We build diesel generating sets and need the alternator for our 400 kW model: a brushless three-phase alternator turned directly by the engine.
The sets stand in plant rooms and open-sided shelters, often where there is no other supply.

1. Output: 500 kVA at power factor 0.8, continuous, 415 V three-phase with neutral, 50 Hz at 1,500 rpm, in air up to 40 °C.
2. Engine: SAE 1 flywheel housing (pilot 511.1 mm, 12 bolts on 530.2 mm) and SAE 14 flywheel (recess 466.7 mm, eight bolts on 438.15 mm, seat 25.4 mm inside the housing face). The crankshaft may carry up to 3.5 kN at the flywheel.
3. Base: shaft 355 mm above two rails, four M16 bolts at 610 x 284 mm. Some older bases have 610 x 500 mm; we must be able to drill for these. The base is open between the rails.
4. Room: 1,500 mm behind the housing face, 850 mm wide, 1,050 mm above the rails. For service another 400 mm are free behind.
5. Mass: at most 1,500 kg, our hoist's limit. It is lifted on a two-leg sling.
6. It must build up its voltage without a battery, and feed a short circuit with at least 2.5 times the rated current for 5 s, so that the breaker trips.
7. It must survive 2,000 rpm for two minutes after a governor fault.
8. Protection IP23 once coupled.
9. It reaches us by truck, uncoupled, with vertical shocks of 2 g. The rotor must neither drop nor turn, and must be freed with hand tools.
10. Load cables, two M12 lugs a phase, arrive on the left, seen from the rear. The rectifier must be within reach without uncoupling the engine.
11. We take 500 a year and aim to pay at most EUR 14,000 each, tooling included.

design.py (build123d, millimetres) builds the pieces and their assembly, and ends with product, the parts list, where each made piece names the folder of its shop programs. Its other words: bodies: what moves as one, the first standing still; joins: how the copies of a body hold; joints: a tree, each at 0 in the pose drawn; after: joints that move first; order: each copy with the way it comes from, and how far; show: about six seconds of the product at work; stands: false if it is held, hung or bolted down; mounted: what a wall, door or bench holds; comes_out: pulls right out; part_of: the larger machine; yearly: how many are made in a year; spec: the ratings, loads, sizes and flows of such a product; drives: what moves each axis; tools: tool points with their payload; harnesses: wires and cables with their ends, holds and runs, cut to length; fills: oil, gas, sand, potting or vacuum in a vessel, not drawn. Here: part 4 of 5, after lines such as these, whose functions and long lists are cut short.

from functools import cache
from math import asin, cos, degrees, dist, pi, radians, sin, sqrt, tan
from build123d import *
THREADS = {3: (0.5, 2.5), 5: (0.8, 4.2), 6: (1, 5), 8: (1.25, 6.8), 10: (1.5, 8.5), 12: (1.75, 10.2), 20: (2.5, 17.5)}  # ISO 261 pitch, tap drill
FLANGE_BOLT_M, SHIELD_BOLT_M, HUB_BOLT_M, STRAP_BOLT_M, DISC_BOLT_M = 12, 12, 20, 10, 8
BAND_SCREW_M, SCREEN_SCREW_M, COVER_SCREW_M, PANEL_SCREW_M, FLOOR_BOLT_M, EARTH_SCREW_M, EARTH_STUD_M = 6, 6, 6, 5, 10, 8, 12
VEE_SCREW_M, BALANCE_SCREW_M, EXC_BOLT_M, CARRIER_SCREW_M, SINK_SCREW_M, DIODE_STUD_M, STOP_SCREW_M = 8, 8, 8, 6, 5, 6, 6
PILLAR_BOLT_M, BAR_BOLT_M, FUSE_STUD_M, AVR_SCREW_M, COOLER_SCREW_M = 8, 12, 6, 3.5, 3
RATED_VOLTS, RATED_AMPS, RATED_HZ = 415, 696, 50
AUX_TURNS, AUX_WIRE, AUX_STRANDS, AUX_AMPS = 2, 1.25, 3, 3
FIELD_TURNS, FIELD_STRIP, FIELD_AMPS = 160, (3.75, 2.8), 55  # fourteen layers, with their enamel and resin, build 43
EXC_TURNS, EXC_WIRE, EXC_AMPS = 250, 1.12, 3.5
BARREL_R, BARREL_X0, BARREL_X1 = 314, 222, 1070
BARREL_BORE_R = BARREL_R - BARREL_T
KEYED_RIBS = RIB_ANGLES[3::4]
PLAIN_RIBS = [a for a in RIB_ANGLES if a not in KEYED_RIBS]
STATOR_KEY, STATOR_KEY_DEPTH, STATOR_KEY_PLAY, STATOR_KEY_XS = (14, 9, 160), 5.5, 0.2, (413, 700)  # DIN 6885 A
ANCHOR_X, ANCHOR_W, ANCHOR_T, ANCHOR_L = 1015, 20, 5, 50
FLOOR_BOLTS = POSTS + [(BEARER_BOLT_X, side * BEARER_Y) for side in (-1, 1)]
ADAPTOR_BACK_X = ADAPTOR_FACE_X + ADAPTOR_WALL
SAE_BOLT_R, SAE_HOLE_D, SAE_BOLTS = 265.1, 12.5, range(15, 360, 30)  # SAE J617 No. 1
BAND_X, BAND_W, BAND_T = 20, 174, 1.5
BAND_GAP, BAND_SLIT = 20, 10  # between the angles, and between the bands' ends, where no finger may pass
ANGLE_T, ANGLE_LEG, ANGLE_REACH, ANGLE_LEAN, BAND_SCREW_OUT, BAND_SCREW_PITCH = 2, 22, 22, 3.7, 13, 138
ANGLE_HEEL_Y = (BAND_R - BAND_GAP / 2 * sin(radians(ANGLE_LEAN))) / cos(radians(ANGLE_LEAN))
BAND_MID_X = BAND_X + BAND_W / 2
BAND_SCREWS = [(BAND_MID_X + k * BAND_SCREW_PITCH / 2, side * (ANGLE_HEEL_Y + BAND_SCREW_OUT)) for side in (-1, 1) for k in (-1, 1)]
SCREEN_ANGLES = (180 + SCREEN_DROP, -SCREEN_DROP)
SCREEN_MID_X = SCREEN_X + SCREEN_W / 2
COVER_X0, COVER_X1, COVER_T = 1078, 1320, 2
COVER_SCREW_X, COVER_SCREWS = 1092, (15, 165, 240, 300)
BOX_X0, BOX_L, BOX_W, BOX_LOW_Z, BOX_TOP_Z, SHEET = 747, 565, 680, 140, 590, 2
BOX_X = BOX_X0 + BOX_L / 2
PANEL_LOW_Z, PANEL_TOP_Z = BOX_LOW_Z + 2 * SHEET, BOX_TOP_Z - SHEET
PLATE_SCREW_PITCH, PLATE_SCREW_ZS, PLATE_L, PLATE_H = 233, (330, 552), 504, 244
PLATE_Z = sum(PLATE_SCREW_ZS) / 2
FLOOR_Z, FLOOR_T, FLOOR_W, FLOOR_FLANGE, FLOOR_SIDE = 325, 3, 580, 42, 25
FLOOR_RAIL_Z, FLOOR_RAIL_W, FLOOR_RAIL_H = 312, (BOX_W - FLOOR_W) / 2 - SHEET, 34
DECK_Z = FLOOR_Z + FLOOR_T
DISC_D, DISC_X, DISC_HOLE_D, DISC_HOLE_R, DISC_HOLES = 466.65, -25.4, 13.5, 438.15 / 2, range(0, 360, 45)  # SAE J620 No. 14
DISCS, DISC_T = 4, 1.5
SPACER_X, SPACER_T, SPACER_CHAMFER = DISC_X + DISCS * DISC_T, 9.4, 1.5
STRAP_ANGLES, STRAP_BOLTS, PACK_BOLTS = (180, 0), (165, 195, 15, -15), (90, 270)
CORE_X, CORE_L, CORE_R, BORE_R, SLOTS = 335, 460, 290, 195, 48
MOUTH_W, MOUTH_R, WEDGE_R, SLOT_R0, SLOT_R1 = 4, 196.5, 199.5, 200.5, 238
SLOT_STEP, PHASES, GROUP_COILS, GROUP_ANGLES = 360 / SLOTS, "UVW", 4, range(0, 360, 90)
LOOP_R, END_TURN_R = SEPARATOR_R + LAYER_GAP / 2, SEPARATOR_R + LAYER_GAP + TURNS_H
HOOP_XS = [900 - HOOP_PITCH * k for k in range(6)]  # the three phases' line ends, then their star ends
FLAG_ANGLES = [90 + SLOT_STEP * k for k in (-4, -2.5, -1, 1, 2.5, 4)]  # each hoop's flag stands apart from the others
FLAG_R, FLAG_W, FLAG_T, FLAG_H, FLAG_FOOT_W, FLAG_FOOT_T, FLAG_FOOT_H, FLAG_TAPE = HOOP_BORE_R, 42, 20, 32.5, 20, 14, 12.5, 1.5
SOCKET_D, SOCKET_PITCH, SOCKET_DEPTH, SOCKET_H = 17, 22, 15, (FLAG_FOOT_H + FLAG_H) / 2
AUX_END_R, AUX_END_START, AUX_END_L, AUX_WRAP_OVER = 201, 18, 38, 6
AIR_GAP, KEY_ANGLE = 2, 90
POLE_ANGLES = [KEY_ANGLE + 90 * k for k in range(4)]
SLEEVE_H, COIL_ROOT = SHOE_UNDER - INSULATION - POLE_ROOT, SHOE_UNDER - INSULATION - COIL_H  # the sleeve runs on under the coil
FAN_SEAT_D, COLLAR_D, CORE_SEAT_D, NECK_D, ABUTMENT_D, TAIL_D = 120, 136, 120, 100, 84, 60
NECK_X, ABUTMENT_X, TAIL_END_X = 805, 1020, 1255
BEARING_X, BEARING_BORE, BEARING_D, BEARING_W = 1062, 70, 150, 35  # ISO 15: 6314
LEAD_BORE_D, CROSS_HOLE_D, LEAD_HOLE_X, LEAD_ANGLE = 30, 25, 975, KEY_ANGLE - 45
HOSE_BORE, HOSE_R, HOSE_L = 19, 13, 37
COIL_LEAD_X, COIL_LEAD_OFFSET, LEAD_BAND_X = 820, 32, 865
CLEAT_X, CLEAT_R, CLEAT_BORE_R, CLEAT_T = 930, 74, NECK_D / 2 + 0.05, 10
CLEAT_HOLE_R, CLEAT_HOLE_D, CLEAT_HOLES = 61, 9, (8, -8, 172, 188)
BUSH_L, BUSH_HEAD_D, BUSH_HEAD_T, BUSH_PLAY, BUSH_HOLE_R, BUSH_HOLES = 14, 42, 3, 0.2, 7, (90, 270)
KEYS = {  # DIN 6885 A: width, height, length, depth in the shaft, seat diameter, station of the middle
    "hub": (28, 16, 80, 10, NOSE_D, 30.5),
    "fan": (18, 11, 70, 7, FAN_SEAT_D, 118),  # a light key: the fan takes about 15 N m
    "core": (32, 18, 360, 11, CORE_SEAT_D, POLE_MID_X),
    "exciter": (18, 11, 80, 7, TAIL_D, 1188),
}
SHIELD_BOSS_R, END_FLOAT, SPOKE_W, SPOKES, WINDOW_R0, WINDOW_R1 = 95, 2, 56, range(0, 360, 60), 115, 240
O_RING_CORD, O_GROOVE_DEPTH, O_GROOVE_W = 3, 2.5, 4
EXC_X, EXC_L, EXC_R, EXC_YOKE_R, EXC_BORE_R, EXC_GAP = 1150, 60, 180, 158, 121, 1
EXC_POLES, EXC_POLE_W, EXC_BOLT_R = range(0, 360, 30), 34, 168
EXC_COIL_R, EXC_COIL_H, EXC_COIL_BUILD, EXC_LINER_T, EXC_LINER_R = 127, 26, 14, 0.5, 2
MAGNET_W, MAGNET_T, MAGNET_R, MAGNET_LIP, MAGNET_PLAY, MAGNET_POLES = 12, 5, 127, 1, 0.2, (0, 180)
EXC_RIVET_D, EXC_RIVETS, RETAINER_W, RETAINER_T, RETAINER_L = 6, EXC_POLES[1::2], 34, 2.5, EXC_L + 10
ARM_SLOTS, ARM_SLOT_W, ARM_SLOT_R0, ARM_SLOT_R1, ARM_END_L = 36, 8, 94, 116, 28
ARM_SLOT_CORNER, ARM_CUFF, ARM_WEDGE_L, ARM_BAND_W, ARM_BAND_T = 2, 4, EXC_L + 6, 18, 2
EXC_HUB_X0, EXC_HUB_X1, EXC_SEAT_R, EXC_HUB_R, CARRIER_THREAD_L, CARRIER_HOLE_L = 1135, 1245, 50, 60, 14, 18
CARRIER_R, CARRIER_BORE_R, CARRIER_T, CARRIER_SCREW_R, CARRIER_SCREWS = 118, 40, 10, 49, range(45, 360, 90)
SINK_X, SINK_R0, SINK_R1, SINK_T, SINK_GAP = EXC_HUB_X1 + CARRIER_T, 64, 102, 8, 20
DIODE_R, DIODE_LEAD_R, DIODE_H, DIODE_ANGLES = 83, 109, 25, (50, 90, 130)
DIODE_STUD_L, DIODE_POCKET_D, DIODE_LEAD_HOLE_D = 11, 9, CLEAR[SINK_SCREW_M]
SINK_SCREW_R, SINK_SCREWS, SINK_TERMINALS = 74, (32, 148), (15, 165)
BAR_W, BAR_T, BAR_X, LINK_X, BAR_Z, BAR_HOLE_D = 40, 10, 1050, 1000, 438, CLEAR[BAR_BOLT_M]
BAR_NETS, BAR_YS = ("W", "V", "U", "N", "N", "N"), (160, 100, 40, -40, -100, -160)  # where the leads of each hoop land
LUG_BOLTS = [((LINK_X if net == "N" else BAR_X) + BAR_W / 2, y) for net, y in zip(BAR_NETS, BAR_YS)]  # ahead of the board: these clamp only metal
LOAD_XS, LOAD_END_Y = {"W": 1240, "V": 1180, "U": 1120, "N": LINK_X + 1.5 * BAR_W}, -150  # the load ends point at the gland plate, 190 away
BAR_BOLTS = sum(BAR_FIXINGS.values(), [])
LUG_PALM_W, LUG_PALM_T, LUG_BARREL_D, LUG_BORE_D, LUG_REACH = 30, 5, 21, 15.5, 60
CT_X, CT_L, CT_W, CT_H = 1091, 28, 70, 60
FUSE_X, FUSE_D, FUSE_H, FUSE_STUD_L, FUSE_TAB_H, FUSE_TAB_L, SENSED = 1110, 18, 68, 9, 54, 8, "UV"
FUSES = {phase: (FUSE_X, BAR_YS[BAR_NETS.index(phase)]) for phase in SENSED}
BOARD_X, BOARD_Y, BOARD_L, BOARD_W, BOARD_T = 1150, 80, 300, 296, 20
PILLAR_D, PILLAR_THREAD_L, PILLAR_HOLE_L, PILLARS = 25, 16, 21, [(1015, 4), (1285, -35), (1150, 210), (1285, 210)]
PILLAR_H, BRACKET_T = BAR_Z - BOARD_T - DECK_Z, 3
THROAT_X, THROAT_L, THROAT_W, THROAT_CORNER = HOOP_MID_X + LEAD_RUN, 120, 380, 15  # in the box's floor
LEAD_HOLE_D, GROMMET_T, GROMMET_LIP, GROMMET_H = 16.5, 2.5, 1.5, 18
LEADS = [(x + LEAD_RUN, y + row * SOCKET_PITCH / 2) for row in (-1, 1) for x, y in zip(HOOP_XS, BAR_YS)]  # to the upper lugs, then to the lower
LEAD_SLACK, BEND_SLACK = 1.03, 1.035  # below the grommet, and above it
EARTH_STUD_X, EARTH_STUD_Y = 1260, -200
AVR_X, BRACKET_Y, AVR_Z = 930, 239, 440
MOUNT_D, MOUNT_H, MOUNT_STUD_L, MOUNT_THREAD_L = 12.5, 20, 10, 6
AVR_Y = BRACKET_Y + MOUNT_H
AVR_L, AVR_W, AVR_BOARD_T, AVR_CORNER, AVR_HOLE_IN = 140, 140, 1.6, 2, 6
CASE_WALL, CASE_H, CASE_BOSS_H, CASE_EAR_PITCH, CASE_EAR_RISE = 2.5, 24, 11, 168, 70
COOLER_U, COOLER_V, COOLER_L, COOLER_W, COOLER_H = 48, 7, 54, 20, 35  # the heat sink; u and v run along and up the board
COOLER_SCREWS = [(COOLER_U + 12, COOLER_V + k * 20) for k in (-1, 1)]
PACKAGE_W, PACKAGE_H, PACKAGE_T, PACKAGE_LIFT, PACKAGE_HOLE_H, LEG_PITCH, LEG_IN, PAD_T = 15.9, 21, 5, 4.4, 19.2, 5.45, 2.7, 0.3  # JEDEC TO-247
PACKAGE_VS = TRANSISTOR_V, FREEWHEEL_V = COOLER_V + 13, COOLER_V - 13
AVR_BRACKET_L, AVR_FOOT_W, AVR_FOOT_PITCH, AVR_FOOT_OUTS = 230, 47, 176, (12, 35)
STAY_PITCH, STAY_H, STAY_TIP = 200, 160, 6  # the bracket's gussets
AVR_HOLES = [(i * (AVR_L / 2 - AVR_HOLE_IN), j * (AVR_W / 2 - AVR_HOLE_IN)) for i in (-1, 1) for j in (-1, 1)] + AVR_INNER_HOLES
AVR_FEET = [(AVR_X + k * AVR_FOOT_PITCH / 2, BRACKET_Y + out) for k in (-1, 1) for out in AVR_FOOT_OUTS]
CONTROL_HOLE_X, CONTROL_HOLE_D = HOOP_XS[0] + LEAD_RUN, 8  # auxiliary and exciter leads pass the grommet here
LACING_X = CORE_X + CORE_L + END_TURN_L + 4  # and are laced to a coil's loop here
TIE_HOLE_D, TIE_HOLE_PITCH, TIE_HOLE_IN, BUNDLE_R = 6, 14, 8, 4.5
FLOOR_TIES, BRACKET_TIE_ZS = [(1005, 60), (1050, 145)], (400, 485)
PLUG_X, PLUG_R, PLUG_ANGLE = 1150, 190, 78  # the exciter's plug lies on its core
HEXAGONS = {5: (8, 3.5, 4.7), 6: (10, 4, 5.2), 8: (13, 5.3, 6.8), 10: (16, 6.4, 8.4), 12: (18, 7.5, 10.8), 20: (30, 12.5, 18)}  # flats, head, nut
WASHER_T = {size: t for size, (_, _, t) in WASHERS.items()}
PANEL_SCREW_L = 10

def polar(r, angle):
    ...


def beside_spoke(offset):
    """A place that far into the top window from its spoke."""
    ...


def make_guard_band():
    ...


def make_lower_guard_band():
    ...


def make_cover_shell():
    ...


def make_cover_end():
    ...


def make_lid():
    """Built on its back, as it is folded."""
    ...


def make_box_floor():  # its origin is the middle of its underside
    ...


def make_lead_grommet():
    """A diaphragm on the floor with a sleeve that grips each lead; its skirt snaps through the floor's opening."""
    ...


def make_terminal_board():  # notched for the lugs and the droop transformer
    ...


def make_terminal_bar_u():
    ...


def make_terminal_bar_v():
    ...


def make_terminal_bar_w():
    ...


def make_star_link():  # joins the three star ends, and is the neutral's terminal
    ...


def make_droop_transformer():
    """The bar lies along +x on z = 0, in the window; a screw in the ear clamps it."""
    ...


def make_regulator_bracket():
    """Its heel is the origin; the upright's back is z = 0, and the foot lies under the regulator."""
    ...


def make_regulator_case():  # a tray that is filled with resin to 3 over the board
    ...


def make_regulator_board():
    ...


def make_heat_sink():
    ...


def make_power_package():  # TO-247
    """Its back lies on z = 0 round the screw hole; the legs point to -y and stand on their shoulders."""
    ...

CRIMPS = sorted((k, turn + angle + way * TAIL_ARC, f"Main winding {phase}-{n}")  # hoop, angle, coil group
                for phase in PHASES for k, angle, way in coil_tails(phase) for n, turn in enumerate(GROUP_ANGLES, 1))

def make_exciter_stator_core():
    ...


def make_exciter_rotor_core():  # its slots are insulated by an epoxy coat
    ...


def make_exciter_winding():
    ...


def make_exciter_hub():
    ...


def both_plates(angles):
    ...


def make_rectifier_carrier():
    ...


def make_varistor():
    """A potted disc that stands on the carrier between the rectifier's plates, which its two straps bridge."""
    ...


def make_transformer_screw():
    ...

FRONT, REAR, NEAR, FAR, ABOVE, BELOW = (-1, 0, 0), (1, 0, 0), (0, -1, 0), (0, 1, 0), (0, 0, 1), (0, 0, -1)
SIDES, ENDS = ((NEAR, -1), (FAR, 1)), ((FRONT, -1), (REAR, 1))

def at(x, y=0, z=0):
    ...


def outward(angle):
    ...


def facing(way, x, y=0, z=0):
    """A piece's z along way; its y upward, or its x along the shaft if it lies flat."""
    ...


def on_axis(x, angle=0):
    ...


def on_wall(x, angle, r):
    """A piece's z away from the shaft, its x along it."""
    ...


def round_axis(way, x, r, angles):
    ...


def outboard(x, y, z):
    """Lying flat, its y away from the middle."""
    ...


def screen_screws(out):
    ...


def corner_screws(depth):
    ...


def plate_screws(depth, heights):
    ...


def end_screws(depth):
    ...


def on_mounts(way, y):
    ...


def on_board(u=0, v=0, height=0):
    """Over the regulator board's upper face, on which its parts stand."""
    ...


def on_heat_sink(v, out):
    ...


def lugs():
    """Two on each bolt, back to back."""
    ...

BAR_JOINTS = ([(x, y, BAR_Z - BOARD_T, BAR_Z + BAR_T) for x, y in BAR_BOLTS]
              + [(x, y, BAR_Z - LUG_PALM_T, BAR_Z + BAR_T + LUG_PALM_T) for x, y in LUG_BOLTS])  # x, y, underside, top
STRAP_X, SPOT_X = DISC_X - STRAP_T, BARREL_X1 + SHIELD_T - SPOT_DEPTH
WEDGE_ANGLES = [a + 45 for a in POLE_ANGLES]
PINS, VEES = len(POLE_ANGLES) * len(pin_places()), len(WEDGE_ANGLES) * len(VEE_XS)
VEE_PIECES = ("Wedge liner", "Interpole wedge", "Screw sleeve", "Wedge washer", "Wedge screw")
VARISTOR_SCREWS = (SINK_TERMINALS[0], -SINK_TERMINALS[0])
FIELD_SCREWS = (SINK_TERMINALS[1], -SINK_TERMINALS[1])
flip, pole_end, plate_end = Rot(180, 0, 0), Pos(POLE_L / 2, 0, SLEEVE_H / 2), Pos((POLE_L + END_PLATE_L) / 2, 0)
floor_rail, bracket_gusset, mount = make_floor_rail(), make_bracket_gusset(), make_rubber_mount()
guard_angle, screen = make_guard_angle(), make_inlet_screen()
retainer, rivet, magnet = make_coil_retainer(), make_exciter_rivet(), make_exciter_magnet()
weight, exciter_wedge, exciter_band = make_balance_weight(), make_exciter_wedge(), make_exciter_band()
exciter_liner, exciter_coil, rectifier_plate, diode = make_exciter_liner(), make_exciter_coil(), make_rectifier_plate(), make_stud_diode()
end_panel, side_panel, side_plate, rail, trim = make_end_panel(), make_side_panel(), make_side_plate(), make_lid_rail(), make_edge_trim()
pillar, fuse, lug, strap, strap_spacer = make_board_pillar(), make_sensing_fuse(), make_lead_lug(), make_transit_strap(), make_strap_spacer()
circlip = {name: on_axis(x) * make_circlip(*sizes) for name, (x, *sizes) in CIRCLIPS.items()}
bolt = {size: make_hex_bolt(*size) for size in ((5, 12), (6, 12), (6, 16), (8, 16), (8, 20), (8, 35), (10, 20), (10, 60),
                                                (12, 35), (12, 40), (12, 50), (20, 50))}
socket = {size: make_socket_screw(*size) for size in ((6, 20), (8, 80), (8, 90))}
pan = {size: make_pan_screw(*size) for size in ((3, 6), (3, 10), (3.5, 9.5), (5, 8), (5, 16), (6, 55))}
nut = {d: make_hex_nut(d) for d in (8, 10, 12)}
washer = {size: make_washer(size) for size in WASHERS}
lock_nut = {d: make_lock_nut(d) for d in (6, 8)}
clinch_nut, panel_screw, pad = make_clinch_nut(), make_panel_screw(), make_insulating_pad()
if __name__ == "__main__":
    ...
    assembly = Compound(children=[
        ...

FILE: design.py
        on_axis(EXC_HUB_X0, KEY_ANGLE) * make_exciter_hub(),  # Exciter hub-1
        on_axis(EXC_X) * make_exciter_rotor_core(),  # Exciter rotor core-1
        on_axis(EXC_X) * make_exciter_winding(),  # Exciter winding-1
        *[on_axis(EXC_X + EXC_L / 2, 360 * k / ARM_SLOTS) * exciter_wedge for k in range(ARM_SLOTS)],  # Exciter wedge
        *[facing(way, EXC_X + EXC_L / 2 + end * (EXC_L / 2 + ARM_CUFF)) * exciter_band for way, end in ENDS],  # Exciter band
        circlip["exciter"],  # Exciter circlip-1
        on_axis(EXC_HUB_X1) * make_rectifier_carrier(),  # Rectifier carrier-1
        *[place * washer[6] for place in round_axis(REAR, SINK_X, CARRIER_SCREW_R, CARRIER_SCREWS)],  # Carrier washer
        *[place * socket[6, 20] for place in round_axis(REAR, SINK_X + WASHER_T[6], CARRIER_SCREW_R, CARRIER_SCREWS)],  # Carrier screw
        *[on_axis(SINK_X, a) * rectifier_plate for a in (0, 180)],  # Rectifier plate
        *[place * pan[5, 16] for place in round_axis(FRONT, EXC_HUB_X1, SINK_SCREW_R, both_plates(SINK_SCREWS))],  # Rectifier screw
        *[on_axis(SINK_X + SINK_T, a) * Pos(DIODE_R, 0) * diode for a in DIODE_ANGLES],  # Forward diode
        *[on_axis(SINK_X + SINK_T, a + 180) * Pos(DIODE_R, 0) * diode for a in DIODE_ANGLES],  # Reverse diode
        facing(REAR, SINK_X + SINK_T, polar(DIODE_R, SINK_TERMINALS[0])[0]) * make_varistor(),  # Varistor-1
        *[place * pan[5, 8] for place in round_axis(REAR, SINK_X + SINK_T + 1, DIODE_R, VARISTOR_SCREWS)],  # Varistor screw
        *[place * pan[5, 8] for place in round_axis(REAR, SINK_X + SINK_T + 1, DIODE_R, FIELD_SCREWS)],  # Field terminal screw
        on_axis(EXC_X) * make_exciter_stator_core(),  # Exciter stator core-1
        *[place * rivet for place in round_axis(REAR, EXC_X + EXC_L, EXC_BOLT_R, EXC_RIVETS)],  # Exciter rivet
        *[on_wall(EXC_X + EXC_L / 2, a + EXC_POLES[1] / 2, EXC_COIL_R) * retainer for a in EXC_POLES],  # Coil retainer
        *[on_wall(EXC_X + EXC_L / 2, a, MAGNET_R) * magnet for a in MAGNET_POLES],  # Exciter magnet
        *[on_wall(EXC_X + EXC_L / 2, a, EXC_COIL_R) * exciter_liner for a in EXC_POLES],  # Exciter liner
        *[on_wall(EXC_X + EXC_L / 2, a, EXC_COIL_R) * exciter_coil for a in EXC_POLES],  # Exciter coil
        *[place * socket[8, 80] for place in round_axis(REAR, EXC_X + EXC_L, EXC_BOLT_R, SPOKES)],  # Exciter screw

        *[on_axis(STRAP_X, a) * strap for a in STRAP_ANGLES],  # Transit strap
        *[place * strap_spacer for place in round_axis(REAR, DISC_X, SAE_BOLT_R, STRAP_BOLTS)],  # Strap spacer
        *[place * bolt[10, 60] for place in round_axis(FRONT, STRAP_X, SAE_BOLT_R, STRAP_BOLTS)],  # Strap bolt
        *[place * nut[10] for place in round_axis(REAR, ADAPTOR_BACK_X, SAE_BOLT_R, STRAP_BOLTS)],  # Strap nut
        *[place * washer["disc"] for place in round_axis(FRONT, STRAP_X, DISC_HOLE_R, STRAP_ANGLES)],  # Disc washer
        *[place * washer["disc"] for place in round_axis(FRONT, DISC_X, DISC_HOLE_R, PACK_BOLTS)],  # Disc washer
        *[place * washer["disc"] for place in round_axis(REAR, SPACER_X, DISC_HOLE_R, STRAP_ANGLES + PACK_BOLTS)],  # Disc washer
        *[place * bolt[8, 35] for place in round_axis(REAR, SPACER_X + WASHER_T["disc"], DISC_HOLE_R, STRAP_ANGLES)],  # Disc bolt
        *[place * bolt[8, 35] for place in round_axis(FRONT, DISC_X - WASHER_T["disc"], DISC_HOLE_R, PACK_BOLTS)],  # Disc bolt
        *[place * nut[8] for place in round_axis(FRONT, STRAP_X - WASHER_T["disc"], DISC_HOLE_R, STRAP_ANGLES)],  # Disc nut
        *[place * nut[8] for place in round_axis(REAR, SPACER_X + WASHER_T["disc"], DISC_HOLE_R, PACK_BOLTS)],  # Disc nut

        on_axis(BAND_X) * make_guard_band(),  # Guard band-1
        on_axis(BAND_X, 180) * make_lower_guard_band(),  # Lower guard band-1
        *[facing(way, BAND_MID_X) * Rot(0, 0, a) * Pos(ANGLE_HEEL_Y, BAND_GAP / 2) * guard_angle for a in (0, 180) for way, _ in ENDS],  # Guard angle
        *[facing(ABOVE, x, y, BAND_GAP / 2 + ANGLE_T) * pan[6, 55] for x, y in BAND_SCREWS],  # Band screw
        *[facing(BELOW, x, y, -BAND_GAP / 2 - ANGLE_T) * lock_nut[6] for x, y in BAND_SCREWS],  # Band nut
        *[on_axis(SCREEN_MID_X, a) * screen for a in SCREEN_ANGLES],  # Inlet screen
        *[place * washer["wide"] for place in screen_screws(0)],  # Screen washer
        *[place * bolt[6, 12] for place in screen_screws(WASHER_T["wide"])],  # Screen screw
        on_axis(COVER_X0) * make_cover_shell(),  # Cover shell-1
        on_axis(COVER_X1) * make_cover_end(),  # Cover end-1
        *[on_wall(COVER_SCREW_X, a, BARREL_R) * washer["wide"] for a in COVER_SCREWS],  # Cover washer
        *[on_wall(COVER_SCREW_X, a, BARREL_R + WASHER_T["wide"]) * bolt[6, 16] for a in COVER_SCREWS],  # Cover screw

        facing(ABOVE, BOX_X, 0, FLOOR_Z) * make_box_floor(),  # Box floor-1
        *[outboard(BOX_X, side * (FLOOR_W + FLOOR_RAIL_W) / 2, FLOOR_RAIL_Z) * floor_rail for side in (-1, 1)],  # Floor rail
        *[facing(ABOVE, x, y, DECK_Z) * washer[10] for x, y in FLOOR_BOLTS],  # Floor washer
        *[facing(ABOVE, x, y, DECK_Z + WASHER_T[10]) * bolt[10, 20] for x, y in FLOOR_BOLTS],  # Floor bolt
        *[place * flip * clinch_nut for place in end_screws(SHEET + FLOOR_T)],  # Floor nut
        *[facing(BELOW, x, y, FLOOR_Z) * clinch_nut for x, y in AVR_FEET],  # Floor nut
        facing(ABOVE, THROAT_X, 0, FLOOR_Z) * make_lead_grommet(),  # Lead grommet-1
        *[facing(way, BOX_X + end * BOX_L / 2) * end_panel for way, end in ENDS],  # End panel
        *[facing(way, BOX_X + end * BOX_L / 2) * trim for way, end in ENDS],  # Edge trim
        *[place * panel_screw for place in end_screws(0)],  # End screw
        *[facing(way, BOX_X, side * BOX_W / 2) * side_panel for way, side in SIDES],  # Side panel
        *[place * panel_screw for place in corner_screws(0)],  # Corner screw
        *[place * flip * clinch_nut for place in corner_screws(2 * SHEET)],  # Corner nut
        *[facing(way, BOX_X, side * BOX_W / 2, PLATE_Z) * side_plate for way, side in SIDES],  # Side plate
        *[place * panel_screw for place in plate_screws(-SHEET, PLATE_SCREW_ZS)],  # Plate screw
        *[place * flip * clinch_nut for place in plate_screws(2 * SHEET, PLATE_SCREW_ZS[:1])],  # Panel nut
        facing(BELOW, BOX_X, 0, BOX_TOP_Z) * make_lid(),  # Lid-1
        *[facing(way, BOX_X, side * (BOX_W / 2 - SHEET), PANEL_TOP_Z) * rail for way, side in SIDES],  # Lid rail
        *[place * flip * clinch_nut for place in plate_screws(2 * SHEET, PLATE_SCREW_ZS[1:])],  # Rail nut

        *[facing(ABOVE, x, y, DECK_Z) * pillar for x, y in PILLARS],  # Board pillar
        *[facing(BELOW, x, y, FLOOR_Z) * bolt[8, 16] for x, y in PILLARS],  # Pillar bolt
        facing(ABOVE, BOARD_X, BOARD_Y, BAR_Z - BOARD_T) * make_terminal_board(),  # Terminal board-1
        *[facing(ABOVE, x, y, BAR_Z) * washer[8] for x, y in PILLARS],  # Board washer
        *[facing(ABOVE, x, y, BAR_Z + WASHER_T[8]) * bolt[8, 35] for x, y in PILLARS],  # Board bolt
        facing(ABOVE, LOAD_XS["U"], LOAD_END_Y, BAR_Z) * make_terminal_bar_u(),  # Terminal bar U-1
        facing(ABOVE, LOAD_XS["V"], LOAD_END_Y, BAR_Z) * make_terminal_bar_v(),  # Terminal bar V-1
        facing(ABOVE, LOAD_XS["W"], LOAD_END_Y, BAR_Z) * make_terminal_bar_w(),  # Terminal bar W-1
        facing(ABOVE, LOAD_XS["N"], LOAD_END_Y, BAR_Z) * make_star_link(),  # Star link-1
        *[place * lug for place in lugs()],  # Lead lug
        *[facing(BELOW, x, y, low) * washer[12] for x, y, low, _ in BAR_JOINTS],  # Terminal washer
        *[facing(BELOW, x, y, BAR_Z - BOARD_T - WASHER_T[12]) * bolt[12, 50] for x, y in BAR_BOLTS],  # Bar bolt
        *[facing(BELOW, x, y, BAR_Z - LUG_PALM_T - WASHER_T[12]) * bolt[12, 40] for x, y in LUG_BOLTS],  # Lug bolt
        *[facing(ABOVE, x, y, top) * washer["conical"] for x, y, _, top in BAR_JOINTS],  # Conical washer
        *[facing(ABOVE, x, y, top + WASHER_T["conical"]) * nut[12] for x, y, _, top in BAR_JOINTS],  # Terminal nut
        *[facing(ABOVE, x, y, BAR_Z + BAR_T) * fuse for x, y in FUSES.values()],  # Sensing fuse
        facing(ABOVE, CT_X, BAR_YS[0], BAR_Z) * make_droop_transformer(),  # Droop transformer-1
        facing(ABOVE, CT_X + CT_L + 6, BAR_YS[0], BAR_Z + BAR_T + 12) * make_transformer_screw(),  # Transformer screw-1
        facing(BELOW, EARTH_STUD_X, EARTH_STUD_Y, FLOOR_Z) * bolt[12, 40],  # Earth stud-1
        *[facing(ABOVE, EARTH_STUD_X, EARTH_STUD_Y, DECK_Z + k * (WASHER_T[12] + HEXAGONS[12][2])) * washer[12] for k in (0, 1)],  # Earth washer
        *[facing(ABOVE, EARTH_STUD_X, EARTH_STUD_Y, DECK_Z + WASHER_T[12] + k * (WASHER_T[12] + HEXAGONS[12][2])) * nut[12] for k in (0, 1)],  # Earth nut

        facing(FAR, AVR_X, BRACKET_Y - BRACKET_T, DECK_Z) * make_regulator_bracket(),  # Regulator bracket-1
        *[facing(REAR, AVR_X + k * STAY_PITCH / 2, BRACKET_Y, DECK_Z + BRACKET_T) * bracket_gusset for k in (-1, 1)],  # Bracket gusset
        *[facing(ABOVE, x, y, DECK_Z + BRACKET_T) * bolt[5, 12] for x, y in AVR_FEET],  # Regulator screw
        *[place * clinch_nut for place in on_mounts(NEAR, BRACKET_Y - BRACKET_T)],  # Regulator nut
        *[place * mount for place in on_mounts(FAR, BRACKET_Y)],  # Rubber mount
        facing(FAR, AVR_X, AVR_Y, AVR_Z) * make_regulator_case(),  # Regulator case-1
        *[place * pan[5, 8] for place in on_mounts(FAR, AVR_Y + CASE_WALL)],  # Mount screw
        on_board(height=-AVR_BOARD_T) * make_regulator_board(),  # Regulator board-1
        *[on_board(u, v) * pan[3.5, 9.5] for u, v in AVR_HOLES],  # Regulator board screw
        on_board(COOLER_U, COOLER_V) * Rot(90, 0, 0) * make_heat_sink(),  # Heat sink-1
        *[on_board(u, v, -AVR_BOARD_T) * flip * pan[3, 6] for u, v in COOLER_SCREWS],  # Heat sink screw
        *[on_heat_sink(v, 0) * pad for v in PACKAGE_VS],  # Insulating pad
        on_heat_sink(TRANSISTOR_V, PAD_T) * make_power_package(),  # Field transistor-1
        on_heat_sink(FREEWHEEL_V, PAD_T) * make_power_package(),  # Freewheel diode-1
        *[on_heat_sink(v, PAD_T + PACKAGE_T) * pan[3, 10] for v in PACKAGE_VS],  # Package screw
    ])


def copies(name, last, first=1):
    return [f"{name}-{k}" for k in range(first, last + 1)]


def made(material, finish, *names, **more):
    return {name: {"folder": name.lower().replace(" ", "_"), "material": material, "finish": finish, **more} for name in names}


def bought(what, *names, **more):
    return {name: {"bought": what, **more} for name in names}


def joined(how, these, to):
    """Each of these to one copy, or in equal runs to each of several."""
    to = [to] if isinstance(to, str) else to
    return [[name, to[k * len(to) // len(these)], how] for k, name in enumerate(these)]


def put(names, way, travel=60):
    return {"put": [names] if isinstance(names, str) else names, "from": list(way), "travel": travel}


def put_round(names, *moves):
    """Along several moves (way, length), listed from its place outward."""
    return {"put": names, "path": [[length * v for v in way] for way, length in moves]}


def wound(names):
    return {"put": names, "in_place": "wound"}


def group(name, first, *steps):
    return {"group": name, "steps": [{"put": [first]}, *steps]}


def hoop_steps(k):
    """A brazed hoop goes on over the tails; its own four are crimped to it and taped while the tool still has room."""
    own = [n for n, (hoop, *_) in enumerate(CRIMPS, 1) if hoop == k]
    return [put(f"@hoop {k + 1}", REAR, 140), put([f"Tail crimp-{n}" for n in own], REAR, 15),
            wound([f"Crimp wrap-{n}" for n in own]), wound([f"Flag wrap-{k + 1}"])]


def wire_end(on, by, point, out, **more):
    return {"on": on, "by": by, "at": point, "out": list(out), **more}


def sleeved(*via):
    return {"via": list(via), "cover": "sleeve"}


def single_wire(name, after, start, finish, run, net, size, amps, **holds):
    return {"name": name, "after": after, "ends": {"a": start, "b": finish}, "holds": holds, "runs": [run], "wires": [[net, "a.1", "b.1", size, amps]]}


def tied(to, point, along):
    return {"tie": to, "at": point, "along": along}


def in_grommet(x, y):
    return {"by": "Lead grommet-1", "at": at(x, y, DECK_Z + GROMMET_H - 1), "along": ABOVE}


def off_radius(x, angle, along, across):
    """A point so far out at that angle, and so far to its left."""
    (y, z), (dy, dz) = polar(along, angle), polar(across, angle + 90)
    return at(x, y + dy, z + dz)


def round_bend(*legs):
    """The length of a lead that turns a square corner with these legs in the widest arc."""
    return sum(legs) - (2 - pi / 2) * min(legs)


def main_lead(n):
    """It goes into the frame ahead of the stator, and is drawn up through the barrel's window as the core goes home.
    From its flag it bends up through the grommet, and on to a lug above or below its bar; the lug is crimped on after threading."""
    (x, y), (below, k) = LEADS[n - 1], divmod(n - 1, len(BAR_YS))
    net, lug_x = BAR_NETS[k], LUG_BOLTS[k][0] - LUG_REACH
    lug_z = BAR_Z - LUG_BARREL_D / 2 if below else BAR_Z + BAR_T + LUG_BARREL_D / 2
    socket = off_radius(HOOP_XS[k] + FLAG_T / 2 - SOCKET_DEPTH, FLAG_ANGLES[k], FLAG_R + SOCKET_H, SOCKET_PITCH * (0.5 - below))
    start = wire_end(f"Hoop flag-{k + 1}", "lead", socket, REAR)
    lug = wire_end("Star link-1" if net == "N" else f"Terminal bar {net}-1", "ring M12", at(lug_x, BAR_YS[k], lug_z), FRONT, drawn=f"Lead lug-{n}",
                   fitted_in_place=True, after=f"Terminal nut-{len(BAR_JOINTS)}")
    grommet = in_grommet(x, y) | {"after": "@floor"}
    lower, upper = round_bend(x - socket[0], dist(socket[1:], grommet["at"][1:])), round_bend(lug_x - x, lug["at"][2] - grommet["at"][2])
    run = ["a", round(LEAD_SLACK * lower), "grommet", round(BEND_SLACK * upper), "b"]
    return single_wire(f"Main lead {n}", "@stator", start, lug, run, net, "120 mm2 silicone black", RATED_AMPS / 2, grommet=grommet)


def field_coil_end(k, side):
    """Both ends are brought to the coil's foot, nearest the shaft, and bound in there."""
    return wire_end(f"Field coil-{k + 1}", "lead", off_radius(COIL_LEAD_X, POLE_ANGLES[k], COIL_ROOT, COIL_LEAD_OFFSET * side), outward(POLE_ANGLES[k] + 180))


def banded(x, angle, r, along):
    """Bound to the shaft with resin-soaked glass tape."""
    return {"by": "tape", "on": "Shaft-1", "at": at(x, *polar(NECK_D / 2 + r, angle)), "along": along}


def field_lead(k, coil, side, net, colour):
    """In a glass sleeve along the shaft, through the cleat and the lined cross hole, under the bearing, and out of the bush to a rectifier plate."""
    angle, inward = LEAD_ANGLE + CLEAT_HOLES[k], outward(LEAD_ANGLE + 180)
    tag = wire_end(f"Rectifier plate-{k + 1}", "ring M5", at(SINK_X + SINK_T, *polar(DIODE_R, FIELD_SCREWS[k])), outward(FIELD_SCREWS[k] + 180), row=REAR,
                   fitted_in_place=True)
    return single_wire(f"Field lead {k + 1}", "Field terminal screw-1", field_coil_end(coil, side), tag,
                       sleeved("a", 72, "band", 73, "cleat", 59, "liner", 315, "bush", 87, "b"), net, f"10 mm2 silicone {colour}", FIELD_AMPS,
                       band=banded(LEAD_BAND_X, angle, 4, REAR),
                       cleat={"by": "glue", "on": "Lead cleat-1", "at": at(CLEAT_X + CLEAT_T / 2, *polar(CLEAT_HOLE_R, angle)), "along": REAR},
                       liner={"by": "glue", "on": "Lead liner-1", "at": off_radius(LEAD_HOLE_X + 2, LEAD_ANGLE, HOSE_R + HOSE_L / 2, -4.5 * side),
                              "along": inward},
                       bush={"by": "glue", "on": "Lead bush-1", "at": at(TAIL_END_X + (BUSH_HEAD_T - BUSH_L) / 2, *polar(BUSH_HOLE_R, BUSH_HOLES[k])),
                             "along": REAR})


def at_regulator(k):
    return tied("Regulator bracket-1", at(AVR_X + AVR_BRACKET_L / 2 + BUNDLE_R, BRACKET_Y - BRACKET_T / 2, BRACKET_TIE_ZS[k]), ABOVE)


def regulator_plug(ref):
    return {"board": "Regulator board-1", "ref": ref, "keyed": "coding keys"}


def exciter_coil_end(k, side, way):
    reach = EXC_L / 2 + EXC_LINER_R + EXC_LINER_T + EXC_COIL_BUILD
    point = at(EXC_X + EXC_L / 2 + way[0] * reach, *polar(EXC_COIL_R + EXC_COIL_H / 2, EXC_POLES[k % 12] + 5 * side))
    return wire_end(f"Exciter coil-{k % 12 + 1}", "lead", point, way)


def diode_lead(k, angle):
    diode = f"{('Forward', 'Reverse')[k // 3]} diode-{k % 3 + 1}"
    start = wire_end("Exciter winding-1", "lead", at(EXC_X + EXC_L + ARM_END_L, *polar(DIODE_LEAD_R, angle)), REAR)
    tag = wire_end(diode, "solder", at(SINK_X + SINK_T + DIODE_H - 4, *polar(DIODE_R + 0.75, angle)), outward(angle))
    return single_wire(f"Diode lead {k + 1}", "Exciter circlip-1", start, tag, ["a", 12, "carrier", 48, "b"], f"E{k % 3 + 1}", "4 mm2 silicone white", 31,
                       carrier={"by": "Rectifier carrier-1", "at": at(SINK_X - CARRIER_T / 2, *polar(DIODE_LEAD_R, angle)), "along": REAR})


# Output: three phase windings, 415 V 696 A, by two leads from each of their six hoops to the bars U, V, W and the star point N.
# Regulator supply: auxiliary winding, 150 V (Z1, Z2), by "Excitation".
# Regulator output: exciter field, 58 V 3.5 A DC when hot (F1, F2), by "Excitation" and "Exciter field", which unplug for work on the bearing.
# Regulator inputs: 415 V through a 2 A fuse on each of bars U and V, and 1 A from the droop transformer on W (S1, S2), by "Sensing".
# On the rotor: exciter winding, 100 V 43 A (E1 to E3), to six diodes; from them 115 V DC when hot through the shaft to the field coils in series.
# A phase's coil groups, the field coils and the exciter coils are wound right- and left-handed in turn, to suit north and south poles.
# U and V begin with a right-handed group. W, whose line end is on its groups' last coils, begins with a left-handed one, so that it lies 120 degrees from both.
# The leads of the windings are brazed on and taped before impregnation; "after" names the step at which their other ends are fitted
# The field takes about 16 A at no load, 55 A at full load, and 107 A for three times the rated current into a short circuit.
# Earth: from the stud through the box floor and its six posts, whose seats are bare, to the frame and its two earth screws.
EXCITER_PLUG = at(PLUG_X, *polar(PLUG_R, PLUG_ANGLE))
HARNESSES = [
    *[main_lead(n) for n in range(1, len(LEADS) + 1)],
    *[diode_lead(k, a) for k, a in enumerate(both_plates(DIODE_ANGLES))],
    *[single_wire(f"Field link {k + 1}", "@poles", field_coil_end(k, 1), field_coil_end(k + 1, -1), ["a", 53, "band", 53, "b"], f"R{k + 1}",
                  "10 mm2 silicone white", FIELD_AMPS, band=banded(COIL_LEAD_X, a, 3.5, outward(a + 90))) for k, a in enumerate(WEDGE_ANGLES[:3])],
    *[single_wire(f"Exciter link {k - 2}", "Exciter coil-12", exciter_coil_end(k, 1, REAR), exciter_coil_end(k + 1, -1, REAR), ["a", 65, "b"], f"X{k - 2}",
                  "0.75 mm2 silicone white", EXC_AMPS) for k in range(3, 14)],
    field_lead(0, 0, -1, "R+", "red"),
    field_lead(1, 3, 1, "R-", "black"),
    {"name": "Exciter field", "after": "Exciter screw-1",
     "ends": {"first": exciter_coil_end(3, -1, REAR), "last": exciter_coil_end(2, 1, REAR),
              "plug": wire_end("Exciter stator core-1", "Deutsch 2", EXCITER_PLUG, REAR, row=outward(PLUG_ANGLE + 90), mates="Excitation.exciter")},
     "holds": {"core": {"by": "tape", "on": "Exciter stator core-1", "at": at(EXC_X + EXC_L - 5, *polar(EXC_R + 3, PLUG_ANGLE)), "along": FRONT}},
     "runs": [["first", 70, "core"], ["last", 80, "core"], ["core", 32, "plug"]],
     "wires": [["F1", "first.1", "plug.1", "1.5 mm2 silicone red", EXC_AMPS], ["F2", "last.1", "plug.2", "1.5 mm2 silicone black", EXC_AMPS]]},
    {"name": "Excitation", "after": "@stator",
     "ends": {"aux": wire_end("Auxiliary winding-1", "lead", at(CORE_X + CORE_L + AUX_END_L, 0, AUX_END_R + 0.8), REAR, row=FAR, pitch=4),
              "exciter": wire_end("Exciter stator core-1", "Deutsch 2", EXCITER_PLUG, FRONT, row=outward(PLUG_ANGLE + 90), mates="Exciter field.plug",
                                  after="Exciter screw-1"),
              "avr": regulator_plug("J1") | {"after": "Mount screw-1", "fitted_in_place": True}},
     "holds": {"spoke": tied("End shield-1", at(BARREL_X1 - 4, *beside_spoke(-2.5)), outward(SPOKES[1])) | {"after": "Shield bolt-1"},
               "anchor": tied("Lead anchor-1", at(ANCHOR_X, 0, BARREL_BORE_R - ANCHOR_L - 4), FRONT),
               "lacing": {"by": "tape", "on": "Main winding V-1", "at": at(LACING_X, 0, LOOP_R), "along": ABOVE},
               "grommet": in_grommet(CONTROL_HOLE_X, 0) | {"after": "@floor"}, "bracket": at_regulator(0) | {"after": "Regulator screw-1"},
               **{f"tie {k}": tied("Box floor-1", at(x, y, DECK_Z + BUNDLE_R), FAR) | {"after": "@floor"} for k, (x, y) in enumerate(FLOOR_TIES, 1)}},
     "runs": [sleeved("aux", 115, at(LACING_X - 12, 0, SLOT_R0), "lacing"),
              sleeved("exciter", 85, "spoke", 135, "anchor", 112, "lacing"),
              sleeved("lacing", 135, "grommet", 105, "tie 1", 105, "tie 2", 135, "bracket", 130, "avr")],
     "wires": [["Z1", "aux.1", "avr.1", "1.5 mm2 silicone brown", AUX_AMPS], ["Z2", "aux.2", "avr.2", "1.5 mm2 silicone grey", AUX_AMPS],
               ["F1", "exciter.1", "avr.3", "1.5 mm2 silicone red", EXC_AMPS], ["F2", "exciter.2", "avr.4", "1.5 mm2 silicone black", EXC_AMPS]]},
    {"name": "Sensing", "after": "Sensing fuse-1",
     "ends": {"ct": wire_end("Droop transformer-1", "lead", at(CT_X + CT_L / 2, BAR_YS[0] + CT_W / 2, BAR_Z + BAR_T / 2), FAR, row=REAR, pitch=4),
              **{phase.lower(): wire_end(f"Sensing fuse-{k}", "spade 6.3", at(x - FUSE_D / 2 - FUSE_TAB_L, y, BAR_Z + BAR_T + FUSE_TAB_H), FRONT)
                 for k, (phase, (x, y)) in enumerate(FUSES.items(), 1)},
              "avr": regulator_plug("J2")},
     "holds": {"transformer": {"by": "tape", "on": "Droop transformer-1", "at": at(CT_X + 6, BAR_YS[0], BAR_Z + (BAR_T + CT_H) / 2 + 3.5), "along": FAR},
               "bracket": at_regulator(1)},
     "runs": [sleeved("u", 145, "transformer"), sleeved("v", 85, "transformer"), sleeved("transformer", 110, "bracket", 130, "avr"),
              sleeved("ct", 100, "bracket")],
     "wires": [["S1>REF", "ct.1", "avr.3", "1.5 mm2 silicone white", 1], ["S2", "ct.2", "avr.4", "1.5 mm2 silicone violet", 1],
               ["V", "v.1", "avr.2", "1.5 mm2 silicone yellow", 0.01], ["U", "u.1", "avr.1", "1.5 mm2 silicone orange", 0.01]]},
]

RIBS = copies("Core rib", len(PLAIN_RIBS)) + copies("Keyed rib", len(KEYED_RIBS))
PAINT, OLIVE_ZINC, YELLOW_ZINC = "#1b1b18 paint", "#a39c7e zinc steel", "#dcb850 zinc steel"
STRAP_OFF, DISC_BOLT_OFF, PACK_BOLT_OFF = 100, 65, 50
DISC_PITCH, STRAP_PITCH = THREADS[DISC_BOLT_M][0], THREADS[STRAP_BOLT_M][0]

DISC_NUT_OFF, STRAP_BOLT_OFF = 360 * (STRAP_OFF + DISC_BOLT_OFF + 10) / DISC_PITCH, 360 * (STRAP_OFF + 35) / STRAP_PITCH
PACK_NUT_OFF = 360 * (PACK_BOLT_OFF + 30) / DISC_PITCH
BOLTS_OFF = [{f"disc nut {k + 1}": DISC_NUT_OFF, f"strap bolt {2 * k + 1}": STRAP_BOLT_OFF, f"strap bolt {2 * k + 2}": STRAP_BOLT_OFF} for k in (0, 1)]
UNSCREWED = {**BOLTS_OFF[0], **BOLTS_OFF[1], "disc nut 3": PACK_NUT_OFF, "disc nut 4": PACK_NUT_OFF}
TAKEN_OFF = {"strap 1": STRAP_OFF, "strap 2": STRAP_OFF, "disc bolt 1": DISC_BOLT_OFF, "disc bolt 2": DISC_BOLT_OFF,
             "disc bolt 3": PACK_BOLT_OFF, "disc bolt 4": PACK_BOLT_OFF}
DISC_BOLTS = [*[(a, REAR, DISC_BOLT_OFF, FRONT, DISC_NUT_OFF) for a in STRAP_ANGLES],  # angle; the bolt's way out and travel; the nut's
              *[(a, FRONT, PACK_BOLT_OFF, REAR, PACK_NUT_OFF) for a in PACK_BOLTS]]

product = {
    "name": "Brushless three-phase alternator, 500 kVA, single bearing",
    "yearly": 500,
    "part_of": "diesel generating set",
    "pieces": {
        **made("mild steel S235", PAINT, "Barrel", "Drive flange", "Rear ring", "Core rib", "Keyed rib", "Foot", "Foot web", "Front gusset",
               "Rear gusset", "Lifting lug", "Box post", "Box bearer", "Lead anchor"),
        **made("cast iron", PAINT, "Adaptor", "End shield"),
        **made("steel DC01", PAINT, "Guard band", "Lower guard band", "Guard angle", "Inlet screen", "Cover shell", "Cover end", "Box floor",
               "End panel", "Side panel", "Side plate", "Lid", "Lid rail", "Floor rail"),
        **made("steel DC01", "zinc steel", "Regulator bracket", "Bracket gusset"),
        **made("mild steel S235", "zinc steel", "Board pillar", "Core stop"),
        **made("structural steel S355", OLIVE_ZINC, "Transit strap"),
        **made("mild steel S235", "#2f9c7c paint", "Strap spacer"),
        **made("electrical steel M400-50A", "steel", "Stator core", "Exciter rotor core"),
        **made("electrical steel M800-65A", "steel", "Rotor core", "Exciter stator core"),
        **made("copper winding", "copper", *[f"Main winding {phase}" for phase in PHASES], "Auxiliary winding", "Field coil", "Exciter winding",
               "Exciter coil"),
        **made("aramid paper", "#ece6d2 plastic", "Slot liner", "Slot separator", "Auxiliary separator", "Pole collar", "Wedge liner"),
        **made("insulation winding", "#ece6d2 plastic", "Pole sleeve", "Exciter liner", "Exciter band", "Phase insulation", "Stator band",
               "Rear stator band", "Hoop tie", "Flag wrap", "Crimp wrap", "Auxiliary wrap"),
        # All glass profiles and tubes in the windings are bound with class H epoxy, 180 C; an end plate's fibres run across its pins.
        **made("pultruded GRP", "#c9c48e plastic", "Slot wedge", "Exciter wedge", "Coil retainer", "Coil end block", "Coil end plate"),
        **made("filament-wound GRP", "#c9c48e plastic", "Screw sleeve"),
        **made("GPO-3 laminate", "#9c2f24 plastic", "Terminal board", "Rectifier carrier", "Lead cleat"),
        **made("PA6", "#ece6d2 plastic", "Lead bush"),
        **made("steel C45", PAINT, "Shaft"),
        **made("steel C45", "blackened steel", "Exciter hub", "Balance disc"),
        **made("alloy steel 42CrMo4", "steel", "Support pin"),
        **made("steel C45", "steel", "Wedge bar"),
        **made("mild steel S235", "steel", "Core clamp ring"),
        **made("ductile iron GJS-600", "blackened steel", "Coupling hub"),
        **made("mild steel S235", "blackened steel", "Disc spacer", "Balance weight"),
        **made("spring steel", OLIVE_ZINC, "Coupling disc"),
        **made("aluminium A356", PAINT, "Fan"),
        **made("aluminium 1350", "aluminium", "Damper plate", "Damper bar"),
        **made("aluminium 6061-T6", "aluminium", "Interpole wedge"),
        **made("aluminium 6101-T6", "aluminium", "Rectifier plate"),
        **made("aluminium 6063-T6", "black anodised aluminium", "Heat sink"),
        **made("copper ETP", "tin", *[f"Terminal bar {phase}" for phase in PHASES], "Star link"),
        **made("copper ETP", "#a8452c epoxy", "Connection hoop", "Hoop flag"),
        **made("rubber EPDM", "black rubber", "Lead grommet"),
        **made("PBT-GF30 V0", "black plastic", "Regulator case"),
        **made("FR4", "green plastic", "Regulator board"),
        **bought("BEARING 6314", "Bearing inner ring", "Bearing outer ring"),  # 6314-2RS C3, sealed and greased for life
        **bought(f"ORING {BEARING_D - 1}x{O_RING_CORD}", "Bearing O-ring"),
        **{f"{name.capitalize()} key": {"bought": f"parallel key DIN 6885 A {w} x {h} x {length}", "material": "steel C45", "finish": "steel"}
           for name, (w, h, length, *_) in {**KEYS, "stator": STATOR_KEY}.items()},
        **bought(f"rubber buffer {MOUNT_D} x {MOUNT_H}, stud and insert M{PANEL_SCREW_M}, 40 Shore A", "Rubber mount", material="rubber NR",
                 finish="black rubber", grams=7,  # on four the regulator sways at 15 Hz and bounces at 38, clear of the engine's 25 and 50
                 threads=[{"male": male, "d": PANEL_SCREW_M, "pitch": THREADS[PANEL_SCREW_M][0], "from": [0, 0, z], "to": [0, 0, z - length]}
                          for male, z, length in ((True, 0, MOUNT_STUD_L), (False, MOUNT_H, MOUNT_THREAD_L))]),
        **bought("circlip DIN 471 70 x 2.5", "Bearing circlip", material="spring steel", finish="blackened steel", flexible=True),
        **bought("circlip DIN 471 60 x 2", "Exciter circlip", material="spring steel", finish="blackened steel", flexible=True),
        **{f"{way} diode": {"bought": f"stud diode DO-5 70 A 1200 V, {stud} on the stud", "material": "copper", "finish": "nickel", "grams": 17,
                            "threads": [{"male": True, "d": DIODE_STUD_M, "pitch": THREADS[DIODE_STUD_M][0], "from": [0, 0, 0], "to": [0, 0, -DIODE_STUD_L]}]}
           for way, stud in (("Forward", "cathode"), ("Reverse", "anode"))},
        **bought("strap varistor 34 mm 420 V", "Varistor", material="cast epoxy", finish="blue plastic", grams=40),
        **bought("current transformer 750/1 A 5 VA for bar 40 x 10", "Droop transformer", material="PC V0", finish="black plastic", grams=300,
                 threads=[{"male": False, "d": 5, "pitch": 0.8, "from": [CT_L + 6, 0, BAR_T + 9], "to": [CT_L + 6, 0, BAR_T + 1]}]),
        **bought("fused voltage tap for bars, M6 stud, tab 6.3, with a 6.3 x 32 fuse 2 A 500 V 50 kA", "Sensing fuse", material="PC V0",
                 finish="black plastic", grams=30,
                 threads=[{"male": True, "d": FUSE_STUD_M, "pitch": THREADS[FUSE_STUD_M][0], "from": [0, 0, 0], "to": [0, 0, -FUSE_STUD_L]}]),
        **bought(f"block magnet N35UH, {EXC_L} x {MAGNET_W} x {MAGNET_T}", "Exciter magnet", material="magnet NdFeB", finish="nickel"),
        **bought(f"silicone hose {HOSE_BORE} x {CROSS_HOLE_D}, cut to {HOSE_L}", "Lead liner", material="silicone", finish="grey rubber"),
        **bought("MOSFET C3M0120090D 900 V 23 A, TO-247", "Field transistor", material="cast epoxy", finish="black plastic", grams=6),
        **bought("fast diode MUR3060WT 600 V 30 A, TO-247", "Freewheel diode", material="cast epoxy", finish="black plastic", grams=6),
        **bought("thermal pad for TO-247, 0.3 thick, 4 kV", "Insulating pad", material="silicone", finish="grey rubber"),
        **bought("thin-wall compression E-tap, run 10 mm rod, tap 35 mm2", "Tail crimp", material="copper", finish="tin", set=True),
        **bought("tube cable lug 120 mm2 M12", "Lead lug", material="copper", finish="tin"),
        **bought("edge trim, U 6 x 10 for 2 mm sheet", "Edge trim", material="rubber EPDM", finish="black rubber"),
        # Screws that stay in, and have no lock nut, conical washer or toothed flange, are set with thread-locker.
        **bought("ISO4017 M20x50 10.9", "Hub bolt", finish="blackened steel"),  # at 480 N m: the discs drive the hub by friction
        **bought("ISO7089 M20", "Hub washer", finish="blackened steel"),
        **bought("ISO4017 M12x35", "Shield bolt"),
        **bought("ISO4017 M12x40", "Adaptor bolt", finish="blackened steel"),
        **bought("ISO7089 M12", "Adaptor washer", finish="blackened steel"),
        **bought("ISO4017 M12x40", "Lug bolt"),
        **bought("ISO4017 M12x50", "Bar bolt"),  # at 10 N m and with thread-locker: it only holds the bar on the laminate
        **bought("ISO7089 M12", "Shield washer", "Terminal washer"),
        **bought("conical washer DIN 6796 M12", "Conical washer", material="spring steel", finish="zinc steel"),
        **bought("ISO4032 M12", "Terminal nut"),
        **bought("ISO4017 M12x40", "Earth stud", material="brass CW617N", finish="brass"),
        **bought("ISO7089 M12", "Earth washer", material="brass C260", finish="brass"),
        **bought("ISO4032 M12", "Earth nut", material="brass CW617N", finish="brass"),
        **bought("ISO4017 M10x60", "Strap bolt"),
        **bought("ISO4032 M10", "Strap nut"),
        **bought("ISO4017 M10x20", "Floor bolt"),
        **bought("ISO7089 M10", "Floor washer"),
        **bought("ISO4017 M8x35 10.9", "Disc bolt", finish=YELLOW_ZINC),  # at 35 N m two hold three times the weight of the rotor's end
        **bought("thick washer DIN 7349, 8.4 x 21 x 4", "Disc washer", material="steel C45", finish=YELLOW_ZINC),
        **bought("ISO4032 M8", "Disc nut", finish=YELLOW_ZINC),
        **bought("ISO4017 M8x35", "Board bolt"),
        **bought("ISO4017 M8x20", "Balance screw"),
        **bought("ISO4017 M8x16", "Earth screw", "Pillar bolt"),
        **bought("ISO7089 M8", "Board washer"),
        **bought("conical washer DIN 6796 M8", "Wedge washer", material="spring steel", finish="zinc steel"),
        **bought("ISO7089 M6", "Carrier washer"),
        **bought("ISO4762 M8x90", "Wedge screw"),  # at 20 N m, 12 kN: its length and its washer follow the coils as they settle
        **bought("ISO4762 M8x80", "Exciter screw"),
        **bought("ISO4762 M6x20", "Carrier screw", "Stop screw"),
        **bought(f"RIVET {EXC_RIVET_D}x{EXC_L}", "Exciter rivet"),
        **bought("ISO4017 M6x12", "Screen screw", finish="blackened steel"),
        **bought("ISO4017 M6x16", "Cover screw", finish="blackened steel"),
        **bought("large washer ISO 7093 M6, 6.4 x 18 x 1.6", "Screen washer", "Cover washer", material="mild steel S235", finish="blackened steel"),
        **bought("ISO7045 M6x55", "Band screw", finish=YELLOW_ZINC),  # drawn up only until the bands lie close, at about 300 N
        **bought("ISO7040 M6", "Band nut", finish="blackened steel"),
        **bought(f"toothed flange screw DIN 6921 M{PANEL_SCREW_M}x{PANEL_SCREW_L}", "End screw", "Corner screw", "Plate screw",
                 material="bolt steel 23MnB4", finish="blackened steel",
                 threads=[{"male": True, "d": PANEL_SCREW_M, "pitch": THREADS[PANEL_SCREW_M][0], "from": [0, 0, 0], "to": [0, 0, -PANEL_SCREW_L]}]),
        **bought("ISO4017 M5x12", "Regulator screw", finish="blackened steel"),
        **bought("CLINCH M5", "Floor nut", "Corner nut", "Panel nut", "Rail nut", "Regulator nut"),
        **bought("ISO7045 M5x16", "Rectifier screw"),
        **bought("ISO7045 M5x8", "Varistor screw", "Field terminal screw", "Mount screw"),
        **bought("ISO7045 M3x10", "Package screw"),
        **bought("ISO7045 M3x6", "Heat sink screw"),
        **bought("TAPPING 3.5x9.5", "Regulator board screw"),
        **bought("ISO4026 M5x12", "Transformer screw"),
    },
    "bodies": {
        "frame": ["Barrel-1"],
        "rotor": ["Shaft-1", "Hub key-1", "Fan key-1", "Core key-1", "Exciter key-1", "Coupling hub-1", "Disc spacer-1", *copies("Coupling disc", DISCS),
                  *copies("Hub washer", 8), *copies("Hub bolt", 8), "Fan-1", "Rotor core-1", *copies("Damper plate", 2), *copies("Damper bar", 24),
                  *copies("Support pin", PINS), *copies("Coil end block", 8), *copies("Pole sleeve", 4), *copies("Pole collar", 8), *copies("Field coil", 4),
                  *copies("Coil end plate", 8), *copies("Wedge bar", 4), "Lead liner-1",
                  *[copy for name in VEE_PIECES for copy in copies(name, VEES)], "Bearing inner ring-1", "Bearing circlip-1", "Exciter hub-1",
                  "Balance disc-1", *copies("Balance weight", 4), *copies("Balance screw", 4), *copies("Exciter wedge", ARM_SLOTS), "Exciter rotor core-1",
                  *copies("Exciter band", 2), "Exciter winding-1", "Exciter circlip-1", "Rectifier carrier-1", *copies("Carrier screw", 4),
                  *copies("Rectifier plate", 2), *copies("Rectifier screw", 4), *copies("Forward diode", 3), *copies("Reverse diode", 3), "Varistor-1",
                  *copies("Varistor screw", 2), *copies("Field terminal screw", 2), *copies("Carrier washer", 4), "Lead cleat-1", "Lead bush-1"],
        # Spacers and washers come off loose, and the strap bolts' nuts come out through the adaptor's windows
        **{f"strap {k}": [f"Transit strap-{k}", *copies("Strap spacer", 2 * k, 2 * k - 1), f"Disc washer-{k}"] for k in (1, 2)},
        **{f"strap bolt {k}": [f"Strap bolt-{k}"] for k in (1, 2, 3, 4)},
        **{f"disc bolt {k}": [f"Disc bolt-{k}", f"Disc washer-{k + 4}"] for k in (1, 2)},
        **{f"disc nut {k}": [f"Disc nut-{k}"] for k in (1, 2)},
        **{f"disc bolt {k}": [f"Disc bolt-{k}", f"Disc washer-{k}"] for k in (3, 4)},
        **{f"disc nut {k}": [f"Disc nut-{k}", f"Disc washer-{k + 4}"] for k in (3, 4)},
    },
    "joins": [
        # MIG fillet welds of leg 4 to 6; their beads are left off the pieces
        *joined("weld", ["Drive flange-1", "Rear ring-1", "Lead anchor-1", *RIBS, *copies("Lifting lug", 2), *copies("Box post", 6)], "Barrel-1"),
        *joined("weld", [*copies("Box post", 3, 2), *copies("Box post", 6, 5)], copies("Box bearer", 2)),
        *[[f"{name}-{k}", to, "weld"] for k in (1, 2) for name in ("Foot web", "Front gusset", "Rear gusset") for to in ("Barrel-1", f"Foot-{k}")],
        *[[f"{name}-{k}", f"Foot web-{k}", "weld"] for k in (1, 2) for name in ("Front gusset", "Rear gusset")],
        *joined("weld", copies("Core clamp ring", 2), "Stator core-1"),
        # TIG welds
        ["Cover end-1", "Cover shell-1", "weld"],
        *joined("weld", copies("Bracket gusset", 2), "Regulator bracket-1"),
        *[[bar, plate, "weld"] for bar in copies("Damper bar", 24) for plate in copies("Damper plate", 2)],
